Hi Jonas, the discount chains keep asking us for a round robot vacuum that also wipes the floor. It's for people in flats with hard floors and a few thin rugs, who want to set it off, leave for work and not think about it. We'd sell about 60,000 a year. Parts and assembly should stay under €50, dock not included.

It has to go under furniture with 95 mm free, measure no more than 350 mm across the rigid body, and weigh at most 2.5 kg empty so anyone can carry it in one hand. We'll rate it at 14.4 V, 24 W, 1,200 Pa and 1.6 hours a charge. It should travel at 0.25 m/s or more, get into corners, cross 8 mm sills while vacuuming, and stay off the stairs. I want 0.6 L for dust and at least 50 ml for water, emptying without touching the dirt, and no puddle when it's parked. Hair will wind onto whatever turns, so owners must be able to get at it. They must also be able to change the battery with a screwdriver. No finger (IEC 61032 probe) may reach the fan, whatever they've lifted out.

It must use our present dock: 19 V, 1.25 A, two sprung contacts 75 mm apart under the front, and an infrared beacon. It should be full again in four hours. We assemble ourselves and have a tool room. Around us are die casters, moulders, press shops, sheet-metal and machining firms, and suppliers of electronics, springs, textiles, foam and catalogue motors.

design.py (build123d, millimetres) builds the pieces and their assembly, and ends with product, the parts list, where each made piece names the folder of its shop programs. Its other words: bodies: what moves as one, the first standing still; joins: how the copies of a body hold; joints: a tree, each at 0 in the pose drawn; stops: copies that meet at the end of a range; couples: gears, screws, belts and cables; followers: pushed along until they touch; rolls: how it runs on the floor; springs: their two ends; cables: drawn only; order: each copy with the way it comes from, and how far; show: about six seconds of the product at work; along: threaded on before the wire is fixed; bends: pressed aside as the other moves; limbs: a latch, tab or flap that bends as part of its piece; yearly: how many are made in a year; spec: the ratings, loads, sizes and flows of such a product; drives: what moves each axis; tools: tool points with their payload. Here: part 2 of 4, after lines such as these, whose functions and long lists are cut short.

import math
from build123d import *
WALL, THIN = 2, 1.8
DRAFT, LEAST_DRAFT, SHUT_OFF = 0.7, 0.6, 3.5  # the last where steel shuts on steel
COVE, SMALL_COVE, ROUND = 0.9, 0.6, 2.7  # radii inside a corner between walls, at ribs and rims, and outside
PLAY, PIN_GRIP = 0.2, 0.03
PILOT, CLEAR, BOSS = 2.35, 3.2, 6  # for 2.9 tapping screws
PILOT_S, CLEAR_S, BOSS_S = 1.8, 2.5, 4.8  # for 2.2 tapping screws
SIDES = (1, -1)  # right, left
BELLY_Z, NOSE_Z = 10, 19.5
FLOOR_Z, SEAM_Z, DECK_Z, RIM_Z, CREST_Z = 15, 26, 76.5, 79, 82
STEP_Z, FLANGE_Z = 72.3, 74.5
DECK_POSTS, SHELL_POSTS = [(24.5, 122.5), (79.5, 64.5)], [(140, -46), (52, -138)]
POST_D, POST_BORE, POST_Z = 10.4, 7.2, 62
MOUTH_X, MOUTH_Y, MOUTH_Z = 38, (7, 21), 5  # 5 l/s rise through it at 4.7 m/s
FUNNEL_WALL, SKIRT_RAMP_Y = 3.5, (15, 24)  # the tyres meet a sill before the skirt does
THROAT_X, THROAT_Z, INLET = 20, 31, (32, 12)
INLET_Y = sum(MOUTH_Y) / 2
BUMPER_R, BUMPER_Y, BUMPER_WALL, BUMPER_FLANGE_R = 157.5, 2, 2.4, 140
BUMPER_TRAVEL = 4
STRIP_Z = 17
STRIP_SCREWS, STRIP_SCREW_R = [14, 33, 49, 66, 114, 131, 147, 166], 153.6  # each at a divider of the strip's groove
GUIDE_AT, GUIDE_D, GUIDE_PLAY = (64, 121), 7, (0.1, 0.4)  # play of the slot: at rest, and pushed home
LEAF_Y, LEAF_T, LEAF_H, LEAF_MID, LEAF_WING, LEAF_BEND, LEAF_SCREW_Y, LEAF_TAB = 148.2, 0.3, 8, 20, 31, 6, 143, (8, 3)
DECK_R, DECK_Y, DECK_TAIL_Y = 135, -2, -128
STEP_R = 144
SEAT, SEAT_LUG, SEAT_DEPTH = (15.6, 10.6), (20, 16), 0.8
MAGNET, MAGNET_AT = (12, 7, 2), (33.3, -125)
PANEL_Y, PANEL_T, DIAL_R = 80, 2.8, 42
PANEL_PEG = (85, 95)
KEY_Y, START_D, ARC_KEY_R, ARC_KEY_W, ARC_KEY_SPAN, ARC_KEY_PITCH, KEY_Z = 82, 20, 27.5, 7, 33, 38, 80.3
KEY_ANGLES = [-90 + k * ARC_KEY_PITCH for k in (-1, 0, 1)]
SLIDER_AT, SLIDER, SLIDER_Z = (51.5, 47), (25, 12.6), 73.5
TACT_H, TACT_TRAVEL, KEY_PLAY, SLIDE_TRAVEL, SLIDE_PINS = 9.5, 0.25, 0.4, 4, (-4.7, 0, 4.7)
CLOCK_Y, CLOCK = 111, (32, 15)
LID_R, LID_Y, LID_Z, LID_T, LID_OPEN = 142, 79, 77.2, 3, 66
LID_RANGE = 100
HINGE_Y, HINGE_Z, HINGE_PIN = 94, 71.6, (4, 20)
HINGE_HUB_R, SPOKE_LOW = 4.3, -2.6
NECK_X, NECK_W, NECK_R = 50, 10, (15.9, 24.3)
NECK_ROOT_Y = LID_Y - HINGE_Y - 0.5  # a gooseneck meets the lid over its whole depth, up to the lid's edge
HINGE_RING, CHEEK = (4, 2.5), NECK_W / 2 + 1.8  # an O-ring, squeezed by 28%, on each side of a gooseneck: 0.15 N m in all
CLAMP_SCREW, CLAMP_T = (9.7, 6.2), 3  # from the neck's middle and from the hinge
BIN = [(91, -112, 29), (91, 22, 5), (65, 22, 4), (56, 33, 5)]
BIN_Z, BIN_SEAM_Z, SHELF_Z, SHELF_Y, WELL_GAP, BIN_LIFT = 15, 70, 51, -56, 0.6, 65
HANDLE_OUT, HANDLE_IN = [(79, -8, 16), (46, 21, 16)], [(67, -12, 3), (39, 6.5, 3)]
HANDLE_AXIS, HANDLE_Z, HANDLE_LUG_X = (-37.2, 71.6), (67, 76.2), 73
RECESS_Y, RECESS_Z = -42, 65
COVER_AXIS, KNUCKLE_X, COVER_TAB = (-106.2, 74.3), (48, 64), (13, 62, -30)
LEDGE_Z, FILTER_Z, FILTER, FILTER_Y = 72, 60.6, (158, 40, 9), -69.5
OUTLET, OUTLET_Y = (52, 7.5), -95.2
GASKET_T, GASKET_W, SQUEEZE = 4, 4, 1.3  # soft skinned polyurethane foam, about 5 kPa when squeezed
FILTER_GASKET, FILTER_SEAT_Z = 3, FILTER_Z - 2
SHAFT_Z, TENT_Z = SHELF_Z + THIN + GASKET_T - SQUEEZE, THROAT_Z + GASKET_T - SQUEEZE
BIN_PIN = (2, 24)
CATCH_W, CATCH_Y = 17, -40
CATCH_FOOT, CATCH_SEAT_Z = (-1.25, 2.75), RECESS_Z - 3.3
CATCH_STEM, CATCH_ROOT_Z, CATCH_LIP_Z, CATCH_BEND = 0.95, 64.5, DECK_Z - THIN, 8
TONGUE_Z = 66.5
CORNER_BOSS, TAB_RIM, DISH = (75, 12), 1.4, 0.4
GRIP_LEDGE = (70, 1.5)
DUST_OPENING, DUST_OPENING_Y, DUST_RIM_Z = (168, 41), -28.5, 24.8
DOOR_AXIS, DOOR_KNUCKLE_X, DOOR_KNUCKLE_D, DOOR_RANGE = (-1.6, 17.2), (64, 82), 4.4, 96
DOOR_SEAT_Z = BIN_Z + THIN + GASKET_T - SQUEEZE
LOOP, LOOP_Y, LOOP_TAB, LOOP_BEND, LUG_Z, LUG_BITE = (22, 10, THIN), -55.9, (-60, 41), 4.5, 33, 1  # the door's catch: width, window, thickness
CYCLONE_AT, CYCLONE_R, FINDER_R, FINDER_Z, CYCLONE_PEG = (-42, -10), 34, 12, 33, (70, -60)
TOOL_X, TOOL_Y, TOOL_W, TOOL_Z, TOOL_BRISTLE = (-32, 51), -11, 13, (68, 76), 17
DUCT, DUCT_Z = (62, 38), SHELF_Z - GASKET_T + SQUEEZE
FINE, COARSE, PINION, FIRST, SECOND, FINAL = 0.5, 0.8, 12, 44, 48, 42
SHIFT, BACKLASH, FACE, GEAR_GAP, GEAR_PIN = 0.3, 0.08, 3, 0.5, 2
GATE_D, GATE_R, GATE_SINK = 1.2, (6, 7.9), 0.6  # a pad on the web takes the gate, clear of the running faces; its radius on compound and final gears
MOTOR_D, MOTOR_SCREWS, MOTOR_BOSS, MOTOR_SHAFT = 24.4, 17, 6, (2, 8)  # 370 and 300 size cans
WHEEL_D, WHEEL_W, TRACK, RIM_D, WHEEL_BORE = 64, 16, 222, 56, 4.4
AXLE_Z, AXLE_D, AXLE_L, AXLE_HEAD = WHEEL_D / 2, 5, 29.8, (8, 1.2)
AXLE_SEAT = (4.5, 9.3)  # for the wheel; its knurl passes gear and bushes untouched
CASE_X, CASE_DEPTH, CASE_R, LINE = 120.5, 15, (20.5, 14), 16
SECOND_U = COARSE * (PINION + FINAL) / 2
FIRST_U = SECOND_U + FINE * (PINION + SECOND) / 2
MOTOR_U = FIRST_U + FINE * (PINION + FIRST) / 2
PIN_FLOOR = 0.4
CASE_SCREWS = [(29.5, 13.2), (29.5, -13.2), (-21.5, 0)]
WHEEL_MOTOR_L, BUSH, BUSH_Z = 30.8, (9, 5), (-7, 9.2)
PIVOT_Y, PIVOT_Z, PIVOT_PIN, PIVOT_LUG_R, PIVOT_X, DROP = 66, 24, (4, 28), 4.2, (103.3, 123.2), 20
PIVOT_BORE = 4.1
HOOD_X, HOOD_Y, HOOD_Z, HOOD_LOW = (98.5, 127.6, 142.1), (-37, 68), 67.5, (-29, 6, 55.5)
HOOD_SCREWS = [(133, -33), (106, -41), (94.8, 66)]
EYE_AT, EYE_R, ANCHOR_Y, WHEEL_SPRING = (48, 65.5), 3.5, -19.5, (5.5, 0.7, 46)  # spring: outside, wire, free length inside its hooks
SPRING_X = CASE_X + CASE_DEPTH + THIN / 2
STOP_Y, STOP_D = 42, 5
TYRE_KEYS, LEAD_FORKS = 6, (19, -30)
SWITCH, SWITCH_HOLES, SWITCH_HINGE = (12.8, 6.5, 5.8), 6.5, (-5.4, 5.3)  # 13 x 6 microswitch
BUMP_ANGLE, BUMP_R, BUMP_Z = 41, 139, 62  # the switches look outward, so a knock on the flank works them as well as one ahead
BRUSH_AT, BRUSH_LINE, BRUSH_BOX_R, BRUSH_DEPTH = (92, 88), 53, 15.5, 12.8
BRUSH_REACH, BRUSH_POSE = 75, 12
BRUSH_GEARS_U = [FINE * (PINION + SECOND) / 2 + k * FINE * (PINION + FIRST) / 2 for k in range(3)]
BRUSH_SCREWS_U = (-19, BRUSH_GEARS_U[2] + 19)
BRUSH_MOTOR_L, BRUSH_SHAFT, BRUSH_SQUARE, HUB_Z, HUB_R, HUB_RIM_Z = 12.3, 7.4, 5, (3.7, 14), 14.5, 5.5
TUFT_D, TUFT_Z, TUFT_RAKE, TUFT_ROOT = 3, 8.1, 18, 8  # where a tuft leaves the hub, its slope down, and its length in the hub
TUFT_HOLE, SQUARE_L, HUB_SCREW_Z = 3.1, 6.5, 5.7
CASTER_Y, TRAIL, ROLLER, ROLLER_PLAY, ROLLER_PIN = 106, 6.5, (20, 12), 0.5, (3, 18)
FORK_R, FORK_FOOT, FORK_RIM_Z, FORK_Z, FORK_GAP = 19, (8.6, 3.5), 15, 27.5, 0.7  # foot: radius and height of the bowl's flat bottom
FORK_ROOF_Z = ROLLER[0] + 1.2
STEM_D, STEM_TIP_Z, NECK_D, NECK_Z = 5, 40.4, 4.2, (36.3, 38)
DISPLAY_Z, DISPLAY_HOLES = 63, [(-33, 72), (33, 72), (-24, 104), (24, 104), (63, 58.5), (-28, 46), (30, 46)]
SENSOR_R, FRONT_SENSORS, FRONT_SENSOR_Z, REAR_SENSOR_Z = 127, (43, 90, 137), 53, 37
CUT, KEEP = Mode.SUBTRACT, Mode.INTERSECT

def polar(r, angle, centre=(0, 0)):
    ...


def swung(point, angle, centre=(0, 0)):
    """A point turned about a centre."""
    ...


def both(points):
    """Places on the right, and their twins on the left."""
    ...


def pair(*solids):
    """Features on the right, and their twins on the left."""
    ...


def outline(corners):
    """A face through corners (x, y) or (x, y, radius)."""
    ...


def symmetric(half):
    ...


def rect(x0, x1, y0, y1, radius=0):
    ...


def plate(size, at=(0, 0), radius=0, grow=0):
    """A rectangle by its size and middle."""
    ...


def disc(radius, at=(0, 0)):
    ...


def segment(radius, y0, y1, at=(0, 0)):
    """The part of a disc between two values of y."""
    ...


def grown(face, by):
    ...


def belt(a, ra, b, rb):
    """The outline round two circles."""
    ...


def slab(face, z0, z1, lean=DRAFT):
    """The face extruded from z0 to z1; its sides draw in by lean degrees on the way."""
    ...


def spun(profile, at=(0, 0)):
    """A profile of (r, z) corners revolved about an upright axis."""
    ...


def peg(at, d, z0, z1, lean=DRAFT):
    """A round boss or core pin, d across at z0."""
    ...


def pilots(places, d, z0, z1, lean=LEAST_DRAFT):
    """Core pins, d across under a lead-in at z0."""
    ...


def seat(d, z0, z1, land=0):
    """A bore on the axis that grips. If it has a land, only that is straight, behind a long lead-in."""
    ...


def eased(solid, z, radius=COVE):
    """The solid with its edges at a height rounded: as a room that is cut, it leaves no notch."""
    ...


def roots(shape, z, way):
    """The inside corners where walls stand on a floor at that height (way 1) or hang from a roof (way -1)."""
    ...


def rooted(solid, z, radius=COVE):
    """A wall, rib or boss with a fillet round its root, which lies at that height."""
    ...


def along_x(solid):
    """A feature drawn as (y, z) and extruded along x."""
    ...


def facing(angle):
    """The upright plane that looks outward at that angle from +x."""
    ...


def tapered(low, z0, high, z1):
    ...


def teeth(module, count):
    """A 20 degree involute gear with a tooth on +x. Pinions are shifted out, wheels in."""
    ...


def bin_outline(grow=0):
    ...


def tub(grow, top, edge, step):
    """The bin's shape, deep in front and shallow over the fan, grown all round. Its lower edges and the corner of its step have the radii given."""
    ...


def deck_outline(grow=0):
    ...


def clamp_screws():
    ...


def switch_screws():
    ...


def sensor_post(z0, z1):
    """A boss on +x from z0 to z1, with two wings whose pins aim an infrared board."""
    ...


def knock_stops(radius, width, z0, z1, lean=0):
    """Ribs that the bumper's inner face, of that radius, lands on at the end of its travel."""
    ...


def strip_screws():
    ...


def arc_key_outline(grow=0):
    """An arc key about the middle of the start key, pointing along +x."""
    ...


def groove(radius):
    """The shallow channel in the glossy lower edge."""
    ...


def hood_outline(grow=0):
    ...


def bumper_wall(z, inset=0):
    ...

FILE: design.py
def make_bumper_strip():
    """Screwed under the bumper."""
    guide = GUIDE_AT[0], GUIDE_AT[1] - BUMPER_Y
    with BuildPart() as strip:
        add(spun([(BUMPER_R - 3.8, SEAM_Z), (BUMPER_R, SEAM_Z), (BUMPER_R - 0.4, STRIP_Z, 0.8), (BUMPER_R - 4, STRIP_Z)]))
        add(slab(rect(-200, 200, -200, 0), SEAM_Z, 0, -SHUT_OFF), mode=CUT)  # the ends lean
        dividers = [Rot(0, 0, angle) * slab(outline([(154, -5.8), (159, -0.8), (159, 0.8), (154, 5.8)]), 0, 30, 0) for angle in STRIP_SCREWS]
        add((groove(BUMPER_R - 0.2) & slab(rect(-200, 200, 8, 200), 0, 30, 0)).solid().cut(*dividers).solids(), mode=CUT)
        add(pair(slab(outline([(BUMPER_R - 2.4, -1), (BUMPER_R + 1, -1), (BUMPER_R + 1, 3.6)]), SEAM_Z, STRIP_Z, -DRAFT)), mode=CUT)
        tongue = rect(guide[0] - 8, guide[0] + 8, guide[1] - 7.5, 160, 5) & disc(BUMPER_R - 2)
        add([*pair(slab(tongue.face(), STRIP_Z, NOSE_Z - PLAY, 0)), *(peg(at, 6.6, STRIP_Z, SEAM_Z) for at in strip_screws())])
        slot = belt(guide, GUIDE_D / 2 + GUIDE_PLAY[0], (guide[0], guide[1] + BUMPER_TRAVEL), GUIDE_D / 2 + GUIDE_PLAY[1])
        add(pair(slab(slot, STRIP_Z, NOSE_Z, 0)), mode=CUT)
        add([spun([(0, STRIP_Z), (2.3, STRIP_Z), (2.2, SEAM_Z - WALL), (CLEAR_S / 2, SEAM_Z - WALL), (CLEAR_S / 2, SEAM_Z), (0, SEAM_Z)],
                  at) for at in strip_screws()], mode=CUT)
    return strip.part


def make_bumper_spring():
    """A leaf with two wings and a screw tab."""
    back, bend = LEAF_Y - LEAF_SCREW_Y, 4 * LEAF_T
    inner, outer = polar(LEAF_WING, LEAF_BEND, (LEAF_MID / 2, back + LEAF_T)), polar(LEAF_WING, LEAF_BEND, (LEAF_MID / 2, back))
    with BuildPart() as leaf:
        with BuildSketch(Plane.XY.offset(-bend - 1)):
            add(outline([(-LEAF_MID / 2, back), (LEAF_MID / 2, back), outer, inner, (LEAF_MID / 2, back + LEAF_T), (-LEAF_MID / 2, back + LEAF_T),
                         (-inner[0], inner[1]), (-outer[0], outer[1])]))
        extrude(amount=-LEAF_H)
        with BuildSketch(Plane.YZ):
            add(outline([(-LEAF_TAB[1], 0), (back, 0, bend), (back, -bend - 1), (back + LEAF_T, -bend - 1), (back + LEAF_T, LEAF_T, bend + LEAF_T),
                         (-LEAF_TAB[1], LEAF_T)]))
        extrude(amount=LEAF_TAB[0] / 2, both=True)
        add(peg((0, 0), CLEAR_S, 0, 1, 0), mode=CUT)
    return leaf.part


def catch_bay(grow=0):
    """The room of the dust door's catch in the rear wall of the well."""
    bay = lambda x, y: rect(-x - grow, x + grow, y - WELL_GAP - grow, SHELF_Y + 2)
    return tapered(bay(LOOP[0] / 2 + 1, LOOP_Y - LOOP[2] + 0.3), BIN_Z - WELL_GAP - grow, bay(LOOP[0] / 2 + 2, LOOP_TAB[0] - 3.2), SHELF_Z - WELL_GAP)


def make_deck():
    under, slider = DECK_Z - WALL, plate((SLIDER[0] + SLIDE_TRAVEL, SLIDER[1]), SLIDER_AT, 1.5, PLAY)
    sensors = [polar(SENSOR_R, angle) for angle in FRONT_SENSORS]
    magnets, pin_z = both([MAGNET_AT]), HINGE_Z - HINGE_PIN[0] / 2
    with BuildPart() as deck:
        add(slab(deck_outline(), STEP_Z, DECK_Z, 1))
        fillet(deck.edges().group_by(Axis.Z)[-1], 0.6)
        add(slab(disc(STEP_R), STEP_Z - WALL, STEP_Z, 0))  # the step that bumper and shell lie on
        add(eased(slab(segment(DECK_R - WALL, DECK_TAIL_Y + WALL, 200, (0, DECK_Y)), STEP_Z - WALL, under, 1), under), mode=CUT)
        add(knock_stops(bumper_wall(STEP_Z, BUMPER_WALL), 5.4, STEP_Z - WALL, STEP_Z))  # take a knock before the bumper's switches do
        # Bin well, with a bay for the door's catch, and openings for the funnel and the fan's gasket
        add([rooted(tub(WELL_GAP + THIN, under, ROUND, COVE), under), catch_bay(THIN)])
        add([tub(WELL_GAP, DECK_Z, COVE, ROUND), catch_bay(), slab(bin_outline(WELL_GAP + 1.4), DECK_Z, DECK_Z - 1, 45)], mode=CUT)
        add([slab(rect(-MOUTH_X - 2, MOUTH_X + 2, MOUTH_Y[0] - FUNNEL_WALL - 0.5, MOUTH_Y[1] + FUNNEL_WALL + 0.5, 3), BIN_Z, BELLY_Z, 0),
             slab(plate(OUTLET, (0, OUTLET_Y), 4, GASKET_W + 1), SHELF_Z, DUCT_Z, 0)], mode=CUT)
        add([slab(plate((30, 2), at), BIN_Z - WELL_GAP, BIN_Z, 0) for at in both([(60, -40), (72, 10)])])  # ribs that the bin stands on
        # Seats of the lid's catches, with magnets under them
        add([slab(plate(MAGNET[:2], at, 1, 2), under, STEP_Z - WALL, 1) for at in magnets])
        add([*(slab(plate(SEAT, at, 1), DECK_Z, DECK_Z - SEAT_DEPTH, 15) for at in magnets),
             *(slab(plate(MAGNET[:2], at, 0, 0.1), under, STEP_Z - WALL, -1) for at in magnets)], mode=CUT)
        # Bed of the slider; openings under the panel for keys, clock and the panel's pegs
        add(slab(grown(slider, THIN), under, SLIDER_Z - THIN, 0))
        add([slab(slider, SLIDER_Z, DECK_Z, -5), slab(grown(slider, 1.8), DECK_Z, DECK_Z - 1.1, 57),
             slab(plate((6.6 + SLIDE_TRAVEL, 5.8), SLIDER_AT), SLIDER_Z, SLIDER_Z - THIN, 0),
             slab(rect(-28, 28, KEY_Y - 34, KEY_Y + 14, 12), under, DECK_Z, 0), slab(plate(CLOCK, (0, CLOCK_Y), 1), under, DECK_Z, 0),
             *(peg(at, 3.2, under, DECK_Z, 0) for at in both([PANEL_PEG]))], mode=CUT)
        # Hinge slots, and the cradles of the pins
        add(pair(slab(plate((HINGE_PIN[1] - PLAY, 9), (NECK_X, HINGE_Y)), under, pin_z + 0.05, 1)))
        add(pair(slab(rect(NECK_X - NECK_W / 2 - 0.4, NECK_X + NECK_W / 2 + 0.4, HINGE_Y - NECK_R[1] - PLAY, HINGE_Y), DECK_Z, pin_z, -1),
                 slab(plate((2 * CHEEK - 0.1, 10), (NECK_X, HINGE_Y)), DECK_Z, pin_z, -LEAST_DRAFT),
                 along_x(peg((HINGE_Y, HINGE_Z), HINGE_PIN[0], NECK_X - HINGE_PIN[1] / 2, NECK_X + HINGE_PIN[1] / 2, 0)),
                 slab(plate(HINGE_PIN[::-1], (NECK_X, HINGE_Y)), HINGE_Z, pin_z, 0)), mode=CUT)
        # Bosses
        switch_top = BUMP_Z + SWITCH[2]
        add([*(peg(at, BOSS + 0.2, under, POST_Z) for at in both(DECK_POSTS)), *(peg(at, BOSS_S, under, DISPLAY_Z) for at in DISPLAY_HOLES),
             *(Rot(0, 0, angle) * sensor_post(under, FRONT_SENSOR_Z) for angle in FRONT_SENSORS), *(peg(at, BOSS_S, under, pin_z + 0.05) for at in clamp_screws()),
             *(peg(at, 4.4, STEP_Z - WALL, switch_top) for at in switch_screws())])
        add([*pilots(both(DECK_POSTS), PILOT, POST_Z, under), *pilots(DISPLAY_HOLES, PILOT_S, DISPLAY_Z, under),
             *pilots(sensors, PILOT_S, FRONT_SENSOR_Z, under - 3), *pilots(clamp_screws(), PILOT_S, pin_z + 0.05, DECK_Z),
             *pilots(switch_screws(), 1.6, switch_top, STEP_Z)], mode=CUT)
    return deck.part

def make_panel():
    """Tinted, so that the clock shines through. Its underside is z = 0."""
    with BuildPart() as panel:
        with BuildSketch():
            add(segment(LID_R, PANEL_Y, 200))
            add(disc(DIAL_R, (0, PANEL_Y)))
            add([plate((NECK_W + 0.8, 3), at) for at in both([(NECK_X, PANEL_Y)])], mode=CUT)
        extrude(amount=PANEL_T)
        add([peg(at, 3, 0, -1.2, 5) for at in both([PANEL_PEG])])
        add([peg((0, KEY_Y), START_D + 2 * PLAY, 0, PANEL_T, 0),
             *(Pos(0, KEY_Y) * Rot(0, 0, angle) * slab(arc_key_outline(PLAY), 0, PANEL_T, 0) for angle in KEY_ANGLES)], mode=CUT)
        chamfer(panel.edges().group_by(Axis.Z)[-1], 0.6)
    return panel.part


def key(cap, flange, hollow, stem):
    """A hollow key that rests with its stem on the switch, its flange clear of the panel; the panel's underside is z = 0."""
    with BuildPart() as part:
        add(slab(cap, -KEY_PLAY, KEY_Z - DECK_Z, 1))
        fillet(part.edges().group_by(Axis.Z)[-1], 0.7)
        add(slab(flange, -KEY_PLAY - 1.2, -KEY_PLAY, 0))
        add(slab(hollow, -KEY_PLAY - 1.2, KEY_Z - DECK_Z - 1.5, 1), mode=CUT)
        add(peg(stem, 2.2, KEY_Z - DECK_Z - 1.5, DISPLAY_Z + TACT_H - DECK_Z, 1))
    return part.part


def make_start_key():
    return key(disc(START_D / 2), disc(START_D / 2 + 1.2), disc(START_D / 2 - 1.5), (0, 0))


def make_arc_key():
    return key(arc_key_outline(), arc_key_outline(0.75), arc_key_outline(-1.3), (ARC_KEY_R, 0))


def make_slider():
    """The main switch's cap; it slides on z = 0."""
    with BuildPart() as slider:
        add(slab(plate(SLIDER, radius=1.2), 0.1, 1.5, 0))
        add(slab(plate((3.4, SLIDER[1] - 0.6), radius=0.6), 1.5, DECK_Z - SLIDER_Z, 5))
        add(slab(plate((6.4, 5.4), radius=0.5), 0.1, -2.2, 0))  # socket for the switch's lever
        crush_ribs = [disc(0.5, at) for side in SIDES for at in ((side * 2.455, 0), (-1, side * 1.955), (1, side * 1.955))]
        add(slab(plate((4.3, 3.3)).cut(*crush_ribs).face(), 0, -2.2, 0), mode=CUT)
    return slider.part


def neck_outline():
    """A gooseneck of the shut lid, about the hinge."""
    inner, outer = NECK_R
    with BuildSketch() as neck:
        add(outline([(0, 0), (NECK_ROOT_Y, 0), (NECK_ROOT_Y, inner), polar(outer, 165),
                     *((*polar(outer + 0.5, angle), 16) for angle in (212, 236, 260)), polar(outer, 282)]))
        Circle(inner, mode=CUT)
        add(rect(-40, 0, LID_Z - HINGE_Z + 0.5, 20), mode=CUT)
        add(Rot(0, 0, LID_RANGE) * rect(-outer + 1, 0, SPOKE_LOW, HINGE_HUB_R - 0.1))  # spoke
        fillet(neck.vertices().sort_by_distance((0, -inner))[0], 1)
        add(Rot(0, 0, LID_RANGE) * rect(-outer - 2.4, -outer + 3, SPOKE_LOW, DECK_Z - WALL - HINGE_Z))  # stop
        Circle(HINGE_HUB_R)
    return neck.face()


def neck_flank():
    """What lies inboard of the right gooseneck's drafted flank."""
    return slab(rect(0, NECK_X - NECK_W / 2, -50, 30), LID_Z - HINGE_Z + 0.5, -50, -LEAST_DRAFT)


def make_lid():
    """Built shut, about its hinge."""
    under, inner, outer = LID_Z - HINGE_Z, NECK_R[0] + 1.2, NECK_R[1] - 3.2
    magnets = both([MAGNET_AT])
    with BuildPart() as lid:
        with BuildSketch(Plane((0, -HINGE_Y, under))):
            add(segment(LID_R, -200, LID_Y))
            add(disc(DIAL_R + 0.7, (0, PANEL_Y)), mode=CUT)
        extrude(amount=LID_T)
        fillet(lid.edges().group_by(Axis.Z)[-1], 1)
        with Locations((0, -HINGE_Y, under)):
            add(slab(bin_outline(1.8), 0, -0.6, 64) - slab(bin_outline(-1.8), 0, -0.6, -64))  # soft bead over the bin's edge
            add([slab(plate(SEAT, at, 1, -0.4), 0, DECK_Z - SEAT_DEPTH - LID_Z, 10) for at in magnets])
            add([slab(plate(MAGNET[:2], at, 0, 0.1), DECK_Z - SEAT_DEPTH - LID_Z + MAGNET[2], -2, 0) for at in magnets], mode=CUT)
        # Goosenecks, cored from outboard between zigzag ribs, down to a web on the inboard flank
        neck = neck_outline()
        cells = [outline([polar(inner, a - 8), polar(outer, a), polar(inner, a + 8)]) for a in range(178, 270, 22)]
        cells += [outline([polar(outer + 0.3, a - 7), polar(inner + 0.4, a), polar(outer + 0.3, a + 7)]) for a in range(189, 260, 22)]
        cells += [outline([(-outer - 0.8, under - 0.3), polar(outer + 0.3, 174), (-inner, under - 0.3)])]
        cells += [Rot(0, 0, LID_RANGE) * plate((4, 2.6), (x, 0.8), 0.6) for x in (-7.5, -13, -21)]
        add(pair(along_x(slab(neck, NECK_X - NECK_W / 2, NECK_X + NECK_W / 2, LEAST_DRAFT)) - neck_flank()))
        add(pair(*(along_x(slab(cell, NECK_X - NECK_W / 2 + THIN, NECK_X + NECK_W, -LEAST_DRAFT)) for cell in cells)), mode=CUT)
        add(pair(along_x(peg((0, 0), HINGE_PIN[0] + PLAY, NECK_X - NECK_W, NECK_X + NECK_W, 0))), mode=CUT)
    return lid.part


def make_hinge_clamp():
    """Each arm spans two screws and presses one end of a hinge pin into the deck's cradle."""
    x, y = CLAMP_SCREW
    inner = CHEEK + 0.1
    with BuildPart() as clamp:
        with BuildSketch():
            add(outline(symmetric([(inner, y + 1, 1), (inner, -y - 3, 1), (x + 3, -y - 3, 2), (x + 3, y + 4, 2)])))
            with GridLocations(2 * x, 2 * y, 2, 2):
                Circle(CLEAR_S / 2, mode=CUT)
        extrude(amount=-CLAMP_T)
        add(pair(slab(rect(HINGE_PIN[1] / 2 + PLAY, HINGE_PIN[1] / 2 + 1.8, -2, 2), 0, 2.6)))  # end stops of the pin
    return clamp.part


# Gears, shared by wheels and brushes

def make_pinion():
    with BuildPart() as pinion:
        add(slab(teeth(FINE, PINION), 0, FACE + 1, 0))
        add(seat(MOTOR_SHAFT[0] - 0.06, 0, FACE + 1), mode=CUT)
    return pinion.part


def compound_gear(count, module, width):
    with BuildPart() as gear:
        add(slab(teeth(FINE, count), 0, FACE, 0))
        add(spun([(3, 0), (FINE * count / 2 - 2.3, 0), (FINE * count / 2 - 2.6, 1.2), (3.3, 1.2)]), mode=CUT)
        add(peg((GATE_R[0], 0), GATE_D + 0.2, GATE_SINK, 1.2, -10))
        add(slab(teeth(module, PINION), FACE, FACE + width + GEAR_GAP + 0.3, 0))
        add(seat(GEAR_PIN + 0.12, 0, FACE + width + 1), mode=CUT)
    return gear.part


def make_first_gear():
    return compound_gear(FIRST, FINE, FACE)


def make_second_gear():
    return compound_gear(SECOND, COARSE, FACE + 2)


def make_final_gear():
    width, rim = FACE + 2, COARSE * FINAL / 2 - 3.4
    with BuildPart() as gear:
        add(slab(teeth(COARSE, FINAL), 0, width, 0))
        add([spun([(5.5, z), (rim, z), (rim - 0.3, z + way * 1.5), (5.8, z + way * 1.5)]) for z, way in ((0, 1), (width, -1))], mode=CUT)
        add(peg((GATE_R[1], 0), GATE_D + 0.2, GATE_SINK, 1.5, -10))
        add([seat(AXLE_D - 0.12, 0, width), peg((0, 0), 8.2, width - 1.2, width, 0)], mode=CUT)
    return gear.part


# Wheel modules: z points outward along the axle, x forward

def on_line(u, v=0):
    return swung((u, v), LINE)


def case_outline(grow=0):
    return belt((0, 0), CASE_R[0] + grow, on_line(MOTOR_U), CASE_R[1] + grow)


def arm_outline(grow=0):
    """From the motor to the pivot."""
    return belt(on_line(MOTOR_U), CASE_R[1] - 1 + grow, (PIVOT_Y, PIVOT_Z - AXLE_Z), PIVOT_LUG_R + grow)


def drop_stop():
    """The peg that lands on the floor of the chassis when the wheel hangs."""
    return swung((STOP_Y, FLOOR_Z + WALL + STOP_D / 2 - AXLE_Z), -DROP, (PIVOT_Y, PIVOT_Z - AXLE_Z))


def make_right_gear_case(drilled=True):
    """The cored pivot lug is drilled straight for its pin."""
    pivot = PIVOT_Y, PIVOT_Z - AXLE_Z
    screws = [on_line(*at) for at in CASE_SCREWS]
    with BuildPart() as case:
        add(slab(case_outline(), CASE_DEPTH, 0))
        add(eased(slab(case_outline(-THIN), CASE_DEPTH, WALL), WALL), mode=CUT)
        # A closed brace carries the spring's twist from the case to the pivot lug
        motor = on_line(MOTOR_U)
        toward = Pos(*motor) * Rot(0, 0, math.degrees(math.atan2(pivot[1] - motor[1], pivot[0] - motor[0])))
        brace = (outline([(0, 0), (0, -2.5), (28, -2.5), (29, 3.6), (11, 9.7)]) - disc(MOTOR_D / 2 + 0.6)).face()
        add(toward * slab(brace, 0, -16))
        add(toward * slab(outline([(14.8, -0.6, 0.6), (23, -0.6, 0.6), (23, 3.7, 0.6), (13.4, 7, 0.6)]), -16, 0), mode=CUT)
        # Pivot lug, drop stop, seats of bushes and pins, screw bosses
        add(slab((arm_outline() - case_outline(-1)).face(), PIVOT_X[1] - CASE_X, 0, 0))
        add([peg(pivot, 2 * PIVOT_LUG_R, 0, PIVOT_X[0] - CASE_X), peg(drop_stop(), STOP_D, WALL, -6),
             *(rooted(peg((0, 0), BUSH[0] + 4.2, root, z), root) for root, z in zip((0, WALL), BUSH_Z)),
             *(peg(on_line(u), 3.4, 0, -0.8) for u in (FIRST_U, SECOND_U)),
             peg(on_line(FIRST_U), 5, WALL, WALL + 0.4), peg(on_line(SECOND_U), 5.2, WALL, WALL + FACE + 0.9), *(peg(at, BOSS_S + 0.2, CASE_DEPTH, 0) for at in screws[2:]),
             *(peg(at, BOSS_S + 0.2, WALL, CASE_DEPTH) for at in screws[:2])])
        add([*pilots([pivot], PIVOT_BORE - 0.2, PIVOT_X[0] - CASE_X, WALL / 2), peg(pivot, PIVOT_BORE - 0.55, WALL / 2, 4, 0),
             *(peg((0, 0), BUSH[0] - 2, WALL / 2, z, -1) for z in BUSH_Z), *(seat(BUSH[0] - 0.08, z, z + way * BUSH[1], 2.9) for z, way in zip(BUSH_Z, SIDES)),
             *(peg(on_line(u), GEAR_PIN - PIN_GRIP, PIN_FLOOR, 8, 0) for u in (FIRST_U, SECOND_U)), *pilots(screws, PILOT_S, CASE_DEPTH, WALL),
             peg(on_line(MOTOR_U), MOTOR_BOSS + 1.4, 0, WALL, 0), *(peg(on_line(MOTOR_U, side * MOTOR_SCREWS / 2), 3.1, 0, WALL, 0) for side in SIDES)], mode=CUT)
        if drilled:
            add(peg(pivot, PIVOT_BORE, PIVOT_X[0] - CASE_X, 4, 0), mode=CUT)
    return case.part


def make_left_gear_case(drilled=True):
    with BuildPart() as case:
        add(mirror(make_right_gear_case(drilled), Plane.XZ, mode=Mode.PRIVATE))
    return case.part


def make_right_gear_cover():
    eye = EYE_AT[0], EYE_AT[1] - AXLE_Z
    screws = [on_line(*at) for at in CASE_SCREWS]
    with BuildPart() as cover:
        with BuildSketch():
            add([case_outline(), disc(BOSS_S / 2 + 0.1, screws[2])])
            add(rect(-4, 4, 10, HOOD_LOW[2] - AXLE_Z, 1))  # bears on the hood under the robot's weight
            add(belt((eye[0] + 3, eye[1] - 13), 6.5, eye, EYE_R))  # the spring's eye
        extrude(amount=THIN)
        rim = (case_outline(-THIN - 0.1) - case_outline(-THIN - 1.1)).face().cut(*(disc(BOSS_S / 2 + 0.6, at) for at in screws), disc(CASE_R[0] + 2))
        add([*(slab(arc, 0, -1.5, 0) for arc in rim.faces()), peg(on_line(FIRST_U), 5, 0, WALL + 2 * (GEAR_GAP + FACE) + 0.6 - CASE_DEPTH),
             *(peg(on_line(u), 4.6, THIN, THIN + 0.8) for u in (FIRST_U, SECOND_U))])
        add([peg(eye, 2.6, 0, THIN, 0), *(peg(at, CLEAR_S, 0, THIN, 0) for at in screws),
             *(peg(on_line(u), GEAR_PIN + 0.06, THIN - 0.3, -6, 0) for u in (FIRST_U, SECOND_U))], mode=CUT)
    return cover.part


def make_left_gear_cover():
    with BuildPart() as cover:
        add(mirror(make_right_gear_cover(), Plane.XZ, mode=Mode.PRIVATE))
    return cover.part


def axle_profile():
    r, head, high = (AXLE_D - 0.04) / 2, AXLE_HEAD[0] / 2, AXLE_HEAD[1]
    end, step = (AXLE_SEAT[0] - 0.04) / 2, AXLE_SEAT[1] - AXLE_L
    return [(0, -AXLE_L), (end - 0.4, -AXLE_L), (end, 0.7 - AXLE_L), (end, step), (r, step + 0.6), (r, 0), (head, 0), (head, high - 0.3), (head - 0.3, high), (0, high)]


def make_axle():
    """Knurled under the head and on the thinner end; the head's bearing face is z = 0."""
    with BuildPart() as axle:
        add(spun(axle_profile()))
    return axle.part


def make_wheel(drilled=True):
    """z = 0 is its inboard face, where a flange backs the tyre. The cored hub is drilled straight for the axle."""
    rim, hub = RIM_D / 2, CASE_X + BUSH_Z[0] - (TRACK - WHEEL_W) / 2 - PLAY
    with BuildPart() as wheel:
        add(spun([(0, 0), (rim + 1.5, 0), (rim + 1.5, 1.5), (rim + 0.1, 1.5), (rim - 0.08, WHEEL_W), (rim - 1.7, WHEEL_W), (rim - 1.9, WALL, COVE), (5, WALL, COVE),
                  (4.9, hub), (0, hub)]))
        with PolarLocations(0, 9):
            add(rooted(slab(rect(4, rim - 1, -0.65, 0.65), WALL, 8), WALL, SMALL_COVE))
        with PolarLocations(0, 9, 20):  # openings between the ribs, for scissors that cut wound hair
            add(slab(outline([(9, -1.4, 1), (23, -6.4, 1), (23, 6.4, 1), (9, 1.4, 1)]), WALL, 0), mode=CUT)
        with PolarLocations(0, TYRE_KEYS):
            add(slab(rect(rim - 0.6, rim + 0.8, -1.1, 1.1), 1.5, WHEEL_W - 1))
        add(spun([(0, hub), (WHEEL_BORE / 2 + 0.4, hub), (WHEEL_BORE / 2 - 0.3, hub - 0.7), (WHEEL_BORE / 2 - 0.4, 0), (0, 0)]), mode=CUT)
        if drilled:
            add(peg((0, 0), WHEEL_BORE, 0, hub, 0), mode=CUT)
    return wheel.part


def make_tyre():
    """Stretched over the wheel and keyed to it; two staggered rows of tread blocks."""
    r, middle, blocks = WHEEL_D / 2, (WHEEL_W + 1.5) / 2, 18
    with BuildPart() as tyre:
        add(spun([(RIM_D / 2 - 0.5, 1.5), (r - 0.2, 1.5, 0.8), (r, middle), (r - 0.2, WHEEL_W, 0.8), (RIM_D / 2 - 0.5, WHEEL_W)]))
        with PolarLocations(0, TYRE_KEYS):
            add(slab(rect(RIM_D / 2 - 2, RIM_D / 2 + 0.7, -1.1, 1.1), 1.5, WHEEL_W), mode=CUT)
        for side in SIDES:
            with PolarLocations(0, blocks, 90 * side / blocks):
                add(slab(rect(r - 1.6, r + 1, -1.7, 1.7), middle + side, middle + side * 9, -1), mode=CUT)
    return tyre.part


def hood_form(grow=0):
    high, low = (eased(slab(plan, SEAM_Z, top + grow), top + grow, ROUND + grow) for plan, top in zip(hood_outline(grow), (HOOD_Z, HOOD_LOW[2] + THIN)))
    return high.fuse(low).solid()


def hood_openings():
    """For the motor, the gear case and its pivot lug; all their sides lean, and their outer faces part core from cavity."""
    inner, middle, outer = HOOD_X
    motor = along_x(slab(outline([(27.5, SEAM_Z), (63.3, SEAM_Z), (61.2, 60, 8), (29.6, 60, 8)]), inner - 3, inner + 4, 0))
    case = along_x(slab(outline([(4.5, SEAM_Z), (64.5, SEAM_Z), (62.3, 61.5, 3), (40, 61.5, 30), (6.5, 58.3, 2.7)]), middle - 4, outer + 4, 0))
    return [(motor & slab(rect(inner - 2.3, middle, 0, 100), SEAM_Z, 62, SHUT_OFF)).solid(),
            (case & slab(rect(inner, outer + 3, -10, 100), SEAM_Z, 62, SHUT_OFF)).solid(),
            slab(rect(PIVOT_X[0] - 0.5, PIVOT_X[1] + 1.2, PIVOT_Y - 5, HOOD_Y[1] + 2.5), SEAM_Z, 56, SHUT_OFF)]


def make_right_hood():
    """Covers the wheel, caps the pivot pin, stops the arm and anchors its spring; built as it stands in the body."""
    with BuildPart() as hood:
        add(hood_form())
        fillet(hood.edges().filter_by(lambda edge: abs(edge.center().X - HOOD_X[1]) < 0.7 and HOOD_LOW[0] - 0.1 < edge.center().Y < HOOD_LOW[1]), COVE)
        add(hood_form(-THIN), mode=CUT)
        add([slab(belt(at, 3.6, end, 3), SEAM_Z, SEAM_Z + WALL, 0) - slab(hood_outline(-1)[0], SEAM_Z, 40, 0) - slab(hood_outline(-1)[1], SEAM_Z, 40, 0)
             for at, end in zip(HOOD_SCREWS, [(133, -27), (106, -35), (100, 66)])])
        add([*hood_openings(), *(peg(at, CLEAR, SEAM_Z, SEAM_Z + WALL, 0) for at in HOOD_SCREWS)], mode=CUT)
        # Forks that carry the rear leads clear of the swinging motor
        add([slab(rect(HOOD_X[0] - 4.7, end, y - 1.15, y + 1.15), SEAM_Z, top, LEAST_DRAFT) for y in LEAD_FORKS
             for end, top in ((HOOD_X[0] + 1.2, 60.5), (HOOD_X[0] - 2.3, 65))])
        fillet([e for e in hood.edges().filter_by_position(Axis.X, HOOD_X[0], HOOD_X[0] + 0.5)
                if abs((e % 0).Z) > 0.9 and min(abs(e.center().Y - y) for y in LEAD_FORKS) < 2], COVE)
        # Anchor of the spring, braced to the high wall, and forward by a gusset that stays under the spring when the wheel hangs
        roof = HOOD_LOW[2] + THIN / 2
        gusset = outline([(ANCHOR_Y - 1, roof), (ANCHOR_Y + 20, roof), (ANCHOR_Y - 1, EYE_AT[1] - 4)])
        brace = slab(belt((SPRING_X - 0.8, ANCHOR_Y - 6.6), 0.9, (HOOD_X[1] - 1, ANCHOR_Y + 8), 0.9), HOOD_LOW[2] + THIN, HOOD_Z - 1)
        add([slab(rect(SPRING_X - 1.2, SPRING_X + 1.2, ANCHOR_Y - 8, ANCHOR_Y), roof, EYE_AT[1] + 3),
             (slab(rect(SPRING_X - 0.9, SPRING_X + 0.9, -40, 40), roof, HOOD_Z) & along_x(slab(gusset, 0, 200, 0))).solid(),
             slab(rect(HOOD_X[1] - 1.5, SPRING_X, ANCHOR_Y - 7.8, ANCHOR_Y - 6.2), roof, HOOD_Z - 1),
             (rooted(brace, HOOD_LOW[2] + THIN) & slab(rect(HOOD_X[1] - 1.5, 200, ANCHOR_Y - 6.4, 0), 0, HOOD_Z, 0)).solid()])
        add(slab(rect(SPRING_X - 2, SPRING_X + 2, ANCHOR_Y - 5, ANCHOR_Y - 3.4), EYE_AT[1] - 0.5, HOOD_Z + 2, -2), mode=CUT)  # notch for the spring's hook
    return hood.part


def make_left_hood():
    with BuildPart() as hood:
        add(mirror(make_right_hood(), Plane.YZ, mode=Mode.PRIVATE))
    return hood.part


def coil(outer, wire, length):
    with BuildPart() as spring:
        with BuildSketch():
            Circle(outer / 2)
            Circle(outer / 2 - wire, mode=CUT)
        extrude(amount=length)
    return spring.part


def make_wheel_spring():
    """Tension spring, hooked at both ends."""
    return coil(*WHEEL_SPRING[:2], EYE_AT[0] - EYE_R - ANCHOR_Y)


# Side brushes: the origin is on the output axis, x runs toward the motor

def brush_box_outline(grow=0):
    return belt((0, 0), BRUSH_BOX_R + grow, (BRUSH_GEARS_U[2], 0), BRUSH_BOX_R - 1.5 + grow)


def make_brush_case():
    ears = [(u, 0) for u in BRUSH_SCREWS_U]
    with BuildPart() as case:
        add(slab(brush_box_outline(), BRUSH_DEPTH, 0))
        add(slab(belt(ears[0], 3.6, ears[1], 3.6), BRUSH_DEPTH, BRUSH_DEPTH - WALL, 0))
        add(eased(slab(brush_box_outline(-THIN), BRUSH_DEPTH, THIN), THIN), mode=CUT)
        add([peg((0, 0), 11.4, 0, HUB_Z[1] + 1 - NOSE_Z - WALL), peg((0, 0), 11, THIN, THIN + 0.4), peg((BRUSH_GEARS_U[1], 0), 5.2, THIN, THIN + FACE + 0.6)])
        add([*pilots([(0, 0)], BRUSH_SHAFT + 0.25, THIN + 0.4, -8), *(peg((u, 0), GEAR_PIN - PIN_GRIP, 0, 8, 0) for u in BRUSH_GEARS_U[:2]),
             *(peg(at, CLEAR, BRUSH_DEPTH - WALL, BRUSH_DEPTH, 0) for at in ears)], mode=CUT)
    return case.part


def make_brush_cover():
    """Carries the motor."""
    ears, motor = [(u, 0) for u in BRUSH_SCREWS_U], BRUSH_GEARS_U[2]
    with BuildPart() as cover:
        with BuildSketch():
            add([brush_box_outline(), belt(ears[0], 3.6, ears[1], 3.6)])
        extrude(amount=WALL)
        add([slab((brush_box_outline(-THIN - 0.1) - brush_box_outline(-THIN - 1)).face(), 0, -0.4, 0), peg((0, 0), 8.4, 0, -3.5),
             peg((BRUSH_GEARS_U[0], 0), 4.4, 0, -3.9), peg((BRUSH_GEARS_U[1], 0), 5, 0, -0.25)])
        add([*pilots([(0, 0)], BRUSH_SQUARE + 0.25, -3.5, WALL), *(peg((u, 0), GEAR_PIN + 0.03, WALL - 0.7, -4, -LEAST_DRAFT) for u in BRUSH_GEARS_U[:2]),
             peg((motor, 0), MOTOR_BOSS + 1.4, 0, WALL, 0), *(peg((motor, side * MOTOR_SCREWS / 2), 2.1, 0, WALL, 0) for side in SIDES),
             *(peg(at, CLEAR, 0, WALL, 0) for at in ears)], mode=CUT)
    return cover.part


def make_brush_gear():
    """Output wheel with its journals and the square for the brush."""
    low, foot = THIN + GEAR_GAP, HUB_Z[1] + 0.2 - NOSE_Z - WALL
    with BuildPart() as gear:
        add(slab(teeth(FINE, SECOND), low, low + FACE, 0))
        add(spun([(4, low + FACE), (9.7, low + FACE), (9.4, low + FACE - 1.2), (4.3, low + FACE - 1.2)]), mode=CUT)
        add([peg((0, 0), BRUSH_SHAFT, low, foot, 0.5), peg((0, 0), 6.2, low + FACE, BRUSH_DEPTH - 3.7),
             peg((0, 0), BRUSH_SQUARE + 0.05, BRUSH_DEPTH - 3.7, BRUSH_DEPTH + 1),
             slab(plate((BRUSH_SQUARE, BRUSH_SQUARE), radius=0.6), foot, foot - SQUARE_L)])
        add([*pilots([(0, 0)], PILOT_S, foot - SQUARE_L, foot), peg((0, 0), 2.9, BRUSH_DEPTH + 1, foot, LEAST_DRAFT)], mode=CUT)
    return gear.part


def tuft_axis():
    """A frame where a tuft leaves the hub; its z runs along the tuft."""
    return Pos(HUB_R, 0, TUFT_Z) * Rot(0, 90 + TUFT_RAKE, 0)


def make_brush_hub(drilled=True):
    """A dish that slides over a rug's edge, with three lobes drilled for the tufts. One screw holds it on its square.
    Built at its height over the floor."""
    low, high = HUB_Z
    hollow = spun([(5.1, low + WALL), (7, low + WALL), (HUB_R + 1, HUB_RIM_Z + WALL + 0.2), (HUB_R + 1, high + 1), (5, high + 1)])
    lobes = [Rot(0, 0, 120 * k) * slab(rect(3, HUB_R + 2, -2.8, 2.8), low, high + 2, 1) for k in range(3)]
    with BuildPart() as hub:
        add(spun([(0, low), (7, low), (HUB_R, HUB_RIM_Z), (HUB_R - 0.1, TUFT_Z + 2.8), (4.6, high), (0, high)]))
        add(hollow.cut(*lobes).solids(), mode=CUT)
        if drilled:
            with PolarLocations(0, 3):
                add(tuft_axis() * spun([(0, 2), (TUFT_HOLE / 2, 2), (TUFT_HOLE / 2, -TUFT_ROOT - 0.5), (0.1, -TUFT_ROOT - 1.37), (0, -TUFT_ROOT - 1.37)]), mode=CUT)
        add([slab(plate((BRUSH_SQUARE, BRUSH_SQUARE), radius=0.55, grow=0.08), high, high + PLAY - SQUARE_L),
             peg((0, 0), CLEAR_S, low, high, 0), peg((0, 0), 4.7, low, HUB_SCREW_Z)], mode=CUT)
    return hub.part


def make_tuft():
    """Nylon bristles as the floor bends them. Free, they are straight, and their tips stand 12 mm below the tyres."""
    half, strands, parting = 0.85, 8, 34
    knee = HUB_R + (TUFT_Z - half) / math.tan(math.radians(TUFT_RAKE))
    flank = lambda up: [(HUB_R, TUFT_Z + up), (knee, half + up, 140), (BRUSH_REACH + 1, half + up)]
    fan = [(HUB_R + 0.8, -1.1)]
    for k in range(strands):
        tip = (k - (strands - 1) / 2) * 1.9
        fan += [(BRUSH_REACH - 0.3, tip - 0.65), (BRUSH_REACH - 0.3, tip + 0.65), (parting, (tip + 0.95) * 0.38)]
    with BuildPart() as tuft:
        add(slab(outline([*fan[:-1], (HUB_R + 0.8, 1.1)]), 0, HUB_Z[1], 0))
        add(Plane.XZ * slab(outline([*flank(-half), *reversed(flank(half))]), -10, 10, 0), mode=KEEP)
        add(tuft_axis() * peg((0, 0), TUFT_D, -TUFT_ROOT, 2.5, 0))
    return tuft.part


def make_felt_washer():
    """Keeps hair out of the brush bearing."""
    with BuildPart() as washer:
        with BuildSketch():
            Circle(7)
            Circle(BRUSH_SHAFT / 2, mode=CUT)
        extrude(amount=1)
    return washer.part


# Caster, its fork built at its height over the floor

def roller_bore(start, end):
    """Tight on the roller's pin in the cheek, and clear through the bowl's wall, for the pin and for a punch."""
    half = ROLLER_PIN[1] / 2
    return along_x(spun([(0, start), (1.47, start), (1.47, half), (1.6, half), (1.6, end), (0, end)], (-TRAIL, ROLLER[0] / 2)))


def make_caster_fork():
    """A bowl whose sloping side rides up on a sill and hands it to the roller."""
    (foot, low), middle, roof = FORK_FOOT, ROLLER[0] / 2, FORK_ROOF_Z
    pocket = plate((ROLLER[1] + 2 * ROLLER_PLAY, ROLLER[0] + 1.4), (0, -TRAIL), 1.5)
    with BuildPart() as fork:
        bowl = [(0, low), (foot, low, 4), (FORK_R, middle), (FORK_R - 0.1, FORK_RIM_Z)]
        add(spun([*bowl, (FORK_R - THIN, FORK_RIM_Z), (FORK_R - THIN - 0.1, middle + 1), (foot - 0.5, low + THIN), (0, low + THIN)]))
        housing = slab(plate((ROLLER_PIN[1] + 0.2, ROLLER[0] + 6), (0, -TRAIL), 3), low, roof + WALL)
        add([(housing & spun([*bowl, (FORK_R - 0.25, roof + WALL), (0, roof + WALL)])).solid(), peg((0, 0), STEM_D + 4.2, roof, FORK_Z)])
        add([slab(pocket, roof, low, -LEAST_DRAFT), peg((0, 0), STEM_D - 0.12, roof, FORK_Z, 0), *pair(roller_bore(0, FORK_R))], mode=CUT)
    return fork.part


def make_caster_roller():
    r, half = ROLLER[0] / 2, ROLLER[1] / 2
    with BuildPart() as roller:
        with BuildSketch(Plane.XZ) as section:
            with BuildLine():
                Polyline((r - 1, half), (1.6, half), (1.6, -half), (r - 1, -half))
                ThreePointArc((r - 1, -half), (r, 0), (r - 1, half))
            make_face()
            fillet(section.vertices().group_by(Axis.X)[-1], 0.8)
        revolve(axis=Axis.Z)
        add([spun([(3.2, side * half), (r - 2.5, side * half), (r - 2.7, side), (3.4, side)]) for side in SIDES], mode=CUT)
    return roller.part


def stem_profile():
    r, tip = STEM_D / 2 - 0.02, STEM_TIP_Z - FORK_ROOF_Z
    return [(0, -1), (3.5, -1), (3.8, -0.7), (3.8, 0), (r, 0), (r, tip - 1.2), (r - 0.6, tip), (0, tip)]


def make_caster_stem():
    """The head's bearing face is z = 0. The socket's fingers snap into its neck, so the caster pulls out by hand to be cleared of hair."""
    low, high = (z - FORK_ROOF_Z for z in NECK_Z)
    with BuildPart() as stem:
        add(spun(stem_profile()))
        add(spun([(NECK_D / 2, low), (STEM_D, low), (STEM_D, high), (NECK_D / 2, high)]), mode=CUT)
    return stem.part


# Bin, built as it sits in the well

def tent(grow=0):
    """The hollow in the bin's floor that sits over the suction funnel."""
    top, slant = TENT_Z + grow, grow * 0.3
    return tapered(rect(-MOUTH_X - 2.6 - slant, MOUTH_X + 2.6 + slant, MOUTH_Y[0] - FUNNEL_WALL - 0.5 - grow, 45, 3), BIN_Z + grow,
                   rect(-THROAT_X - 2.6 - slant, THROAT_X + 2.6 + slant, MOUTH_Y[0] - FUNNEL_WALL - grow, 44, 3), top)


def dust_opening(grow=0):
    return plate(DUST_OPENING, (0, DUST_OPENING_Y), 4 + grow, grow)


def door_rebate(grow=0):
    """The plan of the dust door's bed in the bin's floor."""
    x, rear = DUST_OPENING[0] / 2 + GASKET_W + 0.5, DUST_OPENING_Y - DUST_OPENING[1] / 2 - GASKET_W - 0.7
    return rect(-x - grow, x + grow, rear - grow, DOOR_AXIS[0] + DOOR_KNUCKLE_D / 2 + 0.3 + grow)


def make_bin():
    """Its floor opens under the cyclone and the dust chamber."""
    (y, z), r = DOOR_AXIS, DOOR_KNUCKLE_D / 2
    hollow = tub(-THIN, BIN_SEAM_Z, COVE, ROUND) - tent(THIN) - slab(door_rebate(THIN), BIN_Z, DOOR_SEAT_Z + THIN)
    with BuildPart() as body:
        add(tub(0, BIN_SEAM_Z, COVE, COVE) - eased(tent(), TENT_Z))
        add([hollow, eased(slab(door_rebate(), BIN_Z, DOOR_SEAT_Z, LEAST_DRAFT), DOOR_SEAT_Z)], mode=CUT)
        gables = [edge for edge in body.edges() if 0.5 < abs((edge % 0.5).Z) < 0.9 and abs(edge.center().Y - BIN[3][1] + THIN) < 1 and edge.length > 10]
        fillet(gables + [edge for floor in (TENT_Z, DOOR_SEAT_Z, BIN_Z) for edge in roots(body.part, floor + THIN, 1)], COVE)
        add([peg(at, 2.8, SHELF_Z + THIN, SHELF_Z + THIN + 2.8, 3) for at in both([CYCLONE_PEG])])  # locate the cyclone
        # Lugs of the door's pins, and the ramped nose that its catch snaps over
        lug = outline([(y - r, DOOR_SEAT_Z), (y - r, BIN_Z, r - 0.05), (y + r + 1, BIN_Z), (y + r + 1, DOOR_SEAT_Z)])
        nose = outline([(LOOP_Y + 1, LUG_Z - 5.5), (LOOP_Y - LUG_BITE, LUG_Z - 0.5), (LOOP_Y - LUG_BITE, LUG_Z), (LOOP_Y + 1, LUG_Z)])
        ends = slab(rect(DOOR_KNUCKLE_X[1] + 0.3, BIN[0][0] - 2, y - 5, y + 5), DOOR_SEAT_Z, BIN_Z)
        add([*pair((along_x(slab(lug, 0, 100, 0)) & ends).solid()), along_x(slab(nose, 0.5 - LOOP[1] / 2, LOOP[1] / 2 - 0.5, 0))])
        add([slab(plate(INLET, (0, INLET_Y), 2), THROAT_Z, THROAT_Z + 8, 0), slab(plate(OUTLET, (0, OUTLET_Y), 2), SHELF_Z, SHELF_Z + THIN, 0),
             slab(dust_opening(), DOOR_SEAT_Z, DOOR_SEAT_Z + THIN, -DRAFT), slab(plate((LOOP[0] + 1, 6), (0, LOOP_Y)), BIN_Z, BIN_Z + THIN + 0.3, 0),
             *pair(pin_bore(DOOR_AXIS, DOOR_KNUCKLE_X[1], -PIN_GRIP))], mode=CUT)
    return body.part


def loop_window(depth):
    """The opening of the door's catch, as a slide draws it backward."""
    return facing(-90) * slab(rect(-LOOP[1] / 2, LOOP[1] / 2, BIN_Z + THIN, LUG_Z + 0.05), -LOOP_Y - 0.1, depth - LOOP_Y, 0)


def make_dust_door():
    """Flush with the bin's floor and stiffened by a rim. A pull on the tab frees its springy loop, and it drops open.."""
    y, top, (tab_y, tab_z), back = DOOR_AXIS[0], BIN_Z + THIN, LOOP_TAB, LOOP_Y - LOOP[2]
    loop = outline([(LOOP_Y + 4, BIN_Z), (LOOP_Y + 4, top), (LOOP_Y, top), (LOOP_Y - 0.15, LUG_Z + 2.5), (tab_y + LOOP[2], tab_z), (tab_y, tab_z),
                    (back, LUG_Z + 2.5), (back + 0.2, BIN_Z, 1)])
    with BuildPart() as door:
        with BuildSketch(Plane.XY.offset(BIN_Z)):
            add((door_rebate(-PLAY) & rect(-100, 100, -100, y)).face())
            add([rect(*sorted((side * DOOR_KNUCKLE_X[1], side * 100)), y - DOOR_KNUCKLE_D / 2 - PLAY, y + 1) for side in SIDES], mode=CUT)
        extrude(amount=THIN)
        add([rooted(slab((dust_opening(-1.2) - dust_opening(-2.9)).face(), top, DUST_RIM_Z), top), along_x(slab(loop, -LOOP[0] / 2, LOOP[0] / 2, 0)),
             *pair(along_x(peg(DOOR_AXIS, DOOR_KNUCKLE_D - 0.1, *DOOR_KNUCKLE_X, 0)))])
        add([loop_window(3), *pair(pin_bore(DOOR_AXIS, DOOR_KNUCKLE_X[0] + 1, PLAY))], mode=CUT)
    return door.part


def handle_outline(corners, grow=0):
    face = outline(symmetric([(corners[0][0], RECESS_Y - 10), *corners]))
    return grown(face, grow) if grow else face

def recess_outline(grow=0):
    return (handle_outline(HANDLE_OUT, 0.8 + grow) & rect(-100, 100, RECESS_Y - grow, 50)).face()


def seat_outline(grow=0):
    x, y, radius = BIN[0]
    return outline(symmetric([(x - 3 + grow, y + 3 - grow, radius - 3 + grow), (x - 3 + grow, RECESS_Y - THIN + grow, 2 + grow)]))


def pin_bore(axis, start, play, end=120):
    """The hole for a pin of handle or cover, on the right."""
    return along_x(peg(axis, BIN_PIN[0] + play, start, end, 0))


def make_bin_top():
    under, filter_at, outlet_at = DECK_Z - THIN, (0, FILTER_Y), (0, OUTLET_Y)
    socket = lambda grow: plate((CATCH_W, CATCH_FOOT[1] - CATCH_FOOT[0]), (0, CATCH_Y + sum(CATCH_FOOT) / 2), 0, grow)
    with BuildPart() as top:
        add(slab(bin_outline(), BIN_SEAM_Z, DECK_Z))
        fillet(top.edges().group_by(Axis.Z)[-1], 0.8)
        add(slab(bin_outline(-THIN - 0.1), BIN_SEAM_Z, TONGUE_Z, 1))  # tongue, cemented into the bin all round
        add(eased(slab(bin_outline(-3.4), TONGUE_Z, under), under), mode=CUT)
        # A ringed boss with a short rib under each front corner
        add(pair(peg(CORNER_BOSS, 5, under, under - 3),
                 slab(rect(CORNER_BOSS[0] + 1.8, CORNER_BOSS[0] + 7, CORNER_BOSS[1] - 0.55, CORNER_BOSS[1] + 0.55), under, under - 3)))
        add(pair(peg(CORNER_BOSS, 2.8, under - 3, under)), mode=CUT)
        # Recess of the handle, seat of the cover, pocket of the filter, outlet shaft
        add([rooted(slab(recess_outline(THIN), under, RECESS_Z - THIN), under), slab(seat_outline(1.5), under, LEDGE_Z - THIN, 0),
             rooted(slab(plate(FILTER[:2], filter_at, 3, 2), LEDGE_Z - THIN, FILTER_SEAT_Z - 1.5) + slab(plate(OUTLET, outlet_at, 3, THIN), LEDGE_Z - THIN, SHAFT_Z),
                    LEDGE_Z - THIN)])
        add([eased(slab(recess_outline(), DECK_Z, RECESS_Z), RECESS_Z), eased(slab(seat_outline(), DECK_Z, LEDGE_Z), LEDGE_Z),
             slab(plate(FILTER[:2], filter_at, 1, 0.4), LEDGE_Z, FILTER_SEAT_Z),
             slab(plate(FILTER[:2], filter_at, 1, -FILTER_GASKET), FILTER_SEAT_Z, FILTER_SEAT_Z - 1.5, 0), slab(plate(OUTLET, outlet_at, 1.5), LEDGE_Z, SHAFT_Z),
             slab(plate((OUTLET[0] - 4, 6), (0, OUTLET_Y + 5)), LEDGE_Z, FILTER_Z + FILTER[2] - 1),
             slab(plate((2 * COVER_TAB[1] + 1, 4), (0, RECESS_Y - 1)), DECK_Z, under, 0),
             slab(plate((CATCH_W + 5, 4), (0, RECESS_Y - 1)), under, LEDGE_Z, 1)], mode=CUT)
        # Lugs of handle and cover, rests of handle and tool, socket of the catch
        add([*pair(slab(plate((4, 8), (HANDLE_LUG_X, RECESS_Y + 3.8)), RECESS_Z, HANDLE_AXIS[1] + 3),
                   slab(rect(KNUCKLE_X[1] + 0.4, KNUCKLE_X[1] + 3.4, COVER_AXIS[0] - 3, COVER_AXIS[0] + 2.4), LEDGE_Z, DECK_Z),
                   slab(plate((2, 13), (30, 13.5)), RECESS_Z, HANDLE_Z[0], 0)), slab(socket(1.6), RECESS_Z - THIN, CATCH_SEAT_Z),
             *(slab(plate((1.8, TOOL_W + 3.6), (at, TOOL_Y)), RECESS_Z, TOOL_Z[0] + 2.5) for at in (TOOL_X[0] + 4, TOOL_X[1] - 22))])
        add([*(slab(plate((3, TOOL_W + 0.1), (at, TOOL_Y)), TOOL_Z[0], TOOL_Z[0] + 3, 0) for at in (TOOL_X[0] + 4, TOOL_X[1] - 22)),
             slab(socket(PLAY / 2), RECESS_Z, CATCH_SEAT_Z, 0),
             *pair(pin_bore(HANDLE_AXIS, HANDLE_LUG_X - 3, -PIN_GRIP), pin_bore(COVER_AXIS, KNUCKLE_X[1], -PIN_GRIP))], mode=CUT)
    return top.part


def make_filter_cover():
    """Hinged at the rear, with a framed pane, two rimmed finger tabs and a sunk lip for the catch. Its rib holds the filter down against the suction."""
    under, (y, z) = DECK_Z - THIN, COVER_AXIS
    tab = lambda grow: rect(COVER_TAB[0] - grow, COVER_TAB[1] + grow, RECESS_Y - 10, COVER_TAB[2] + grow, 7 + grow)
    ahead = rect(0, 100, RECESS_Y + 0.5, 0)
    with BuildPart() as cover:
        with BuildSketch(Plane.XY.offset(under)):
            add((seat_outline(-0.4) & rect(-100, 100, y, 0)).face())
            add([rect(-COVER_TAB[1], COVER_TAB[1], RECESS_Y - 5, RECESS_Y), tab(0), mirror(tab(0), Plane.YZ, mode=Mode.PRIVATE)])
            add([rect(*sorted((side * KNUCKLE_X[1], side * 100)), y - 1, y + 3.2) for side in SIDES], mode=CUT)
        extrude(amount=THIN)
        rib = plate(FILTER[:2], (0, FILTER_Y), 2, -0.6) - plate(FILTER[:2], (0, FILTER_Y), 1, -2) - rect(-60, 60, y, FILTER_Y)
        add([rooted(slab(rib.face(), under, FILTER_Z + FILTER[2]), under, SMALL_COVE), slab(rect(-CATCH_W / 2 - 2, CATCH_W / 2 + 2, RECESS_Y - 2.9, RECESS_Y), under, CATCH_LIP_Z - 1.4, 1),
             *pair(along_x(peg(COVER_AXIS, 2 * (DECK_Z - z) - 0.1, *KNUCKLE_X, 0)), slab(((tab(0) - tab(-TAB_RIM)) & ahead).face(), under, under - 1.5, 1))])
        pane = outline(symmetric([(FILTER[0] / 2 + 2, y + 7, 14), (FILTER[0] / 2 + 2, RECESS_Y - 6, 2)]))
        add([slab(plate((CATCH_W + 1, 2.8), (0, RECESS_Y)), DECK_Z, CATCH_LIP_Z, 1), slab(pane, DECK_Z, DECK_Z - DISH, 30),
             *pair(slab((tab(-TAB_RIM) & ahead).face(), DECK_Z, DECK_Z - DISH, 30), pin_bore(COVER_AXIS, KNUCKLE_X[0] + 4.5, PLAY))], mode=CUT)
    return cover.part


def thumb_dish(top):
    """The hollow in the catch's pad, between its rims."""
    return slab(rect(1.3 - CATCH_W / 2, CATCH_W / 2 - 1.3, CATCH_Y - 0.8, CATCH_Y + 4.8, 0.8), LID_Z - 0.15 - DISH, top, -10)


def make_cover_catch():
    """A springy stem with a dished thumb pad and a barb with a 64 degree ramp. Its foot snaps into the bin top by a leg that points upward."""
    y, lip, seat, pad = CATCH_Y, CATCH_LIP_Z + 0.05, CATCH_SEAT_Z, LID_Z - 0.15
    (rear, front), tip = CATCH_FOOT, seat - 6.2
    foot = [(rear, seat + 1.5), (front - 1.4, seat + 1.5), (front - 1.4, tip + 1.3), (rear + 1.1, tip + 1.3), (rear + 0.6, seat), (rear - 0.7, seat),
            (rear + 0.1, tip + 0.6), (rear + 0.7, tip), (front - 0.6, tip), (front, tip + 0.6), (front, RECESS_Z), (front + 1.3, RECESS_Z),
            (front + 1.3, RECESS_Z + 1.2), (front - 1.2, RECESS_Z + 1.2), (front - 1.2, CATCH_ROOT_Z)]
    stem = [(rear + CATCH_STEM, CATCH_ROOT_Z, 0.5), (rear + CATCH_STEM, pad - 2), (6, pad - 2), (6, pad, 0.6), (-1.8, pad), (-2.8, lip + 0.25), (-2.8, lip), (rear, lip)]
    with BuildPart() as catch:
        add([along_x(slab(Pos(y, 0) * outline(foot + stem), 0, side * CATCH_W / 2, LEAST_DRAFT)) for side in SIDES])
        add(thumb_dish(pad), mode=CUT)
    return catch.part


def under_ledge(lean=DRAFT):
    """The finger's room under the ledge on the handle's front bar."""
    (length, width), inner = GRIP_LEDGE, HANDLE_IN[1][1]
    return slab(rect(-length / 2 - 0.02, length / 2 + 0.02, inner - width - 0.02, inner + 0.2), HANDLE_Z[1] - THIN, HANDLE_Z[0], -lean)


def make_bin_handle():
    (y, z), (low, high) = HANDLE_AXIS, HANDLE_Z
    end = y - 4.2
    bow = lambda grow, start: (handle_outline(HANDLE_OUT, grow) - handle_outline(HANDLE_IN, -grow) - rect(-100, 100, -100, start)).face()
    with BuildPart() as handle:
        add(slab(bow(0, end), low, high))
        fillet(handle.edges().group_by(Axis.Z)[-1], 0.6)
        add(slab(plate((GRIP_LEDGE[0], 2 * GRIP_LEDGE[1]), (0, HANDLE_IN[1][1]), 1.2), high - THIN, high))
        hollow = bow(-THIN, y + 8)
        ends = hollow.vertices().group_by(Axis.Y)[0]
        add([eased(slab(hollow.fillet_2d(1.2, ends), low, high - THIN), high - THIN), under_ledge()], mode=CUT)
        add([along_x(slab(outline([(end - 1, z + 1), (y + 0.4, high + 1), (end - 1, high + 1)]), -100, 100, 0)),
             *pair(slab(rect(HANDLE_LUG_X - 2.25, HANDLE_LUG_X + 2.25, end - 1, y + 6), low, high, -DRAFT),
                   pin_bore(HANDLE_AXIS, HANDLE_IN[0][0] - 1, PLAY))], mode=CUT)
    return handle.part
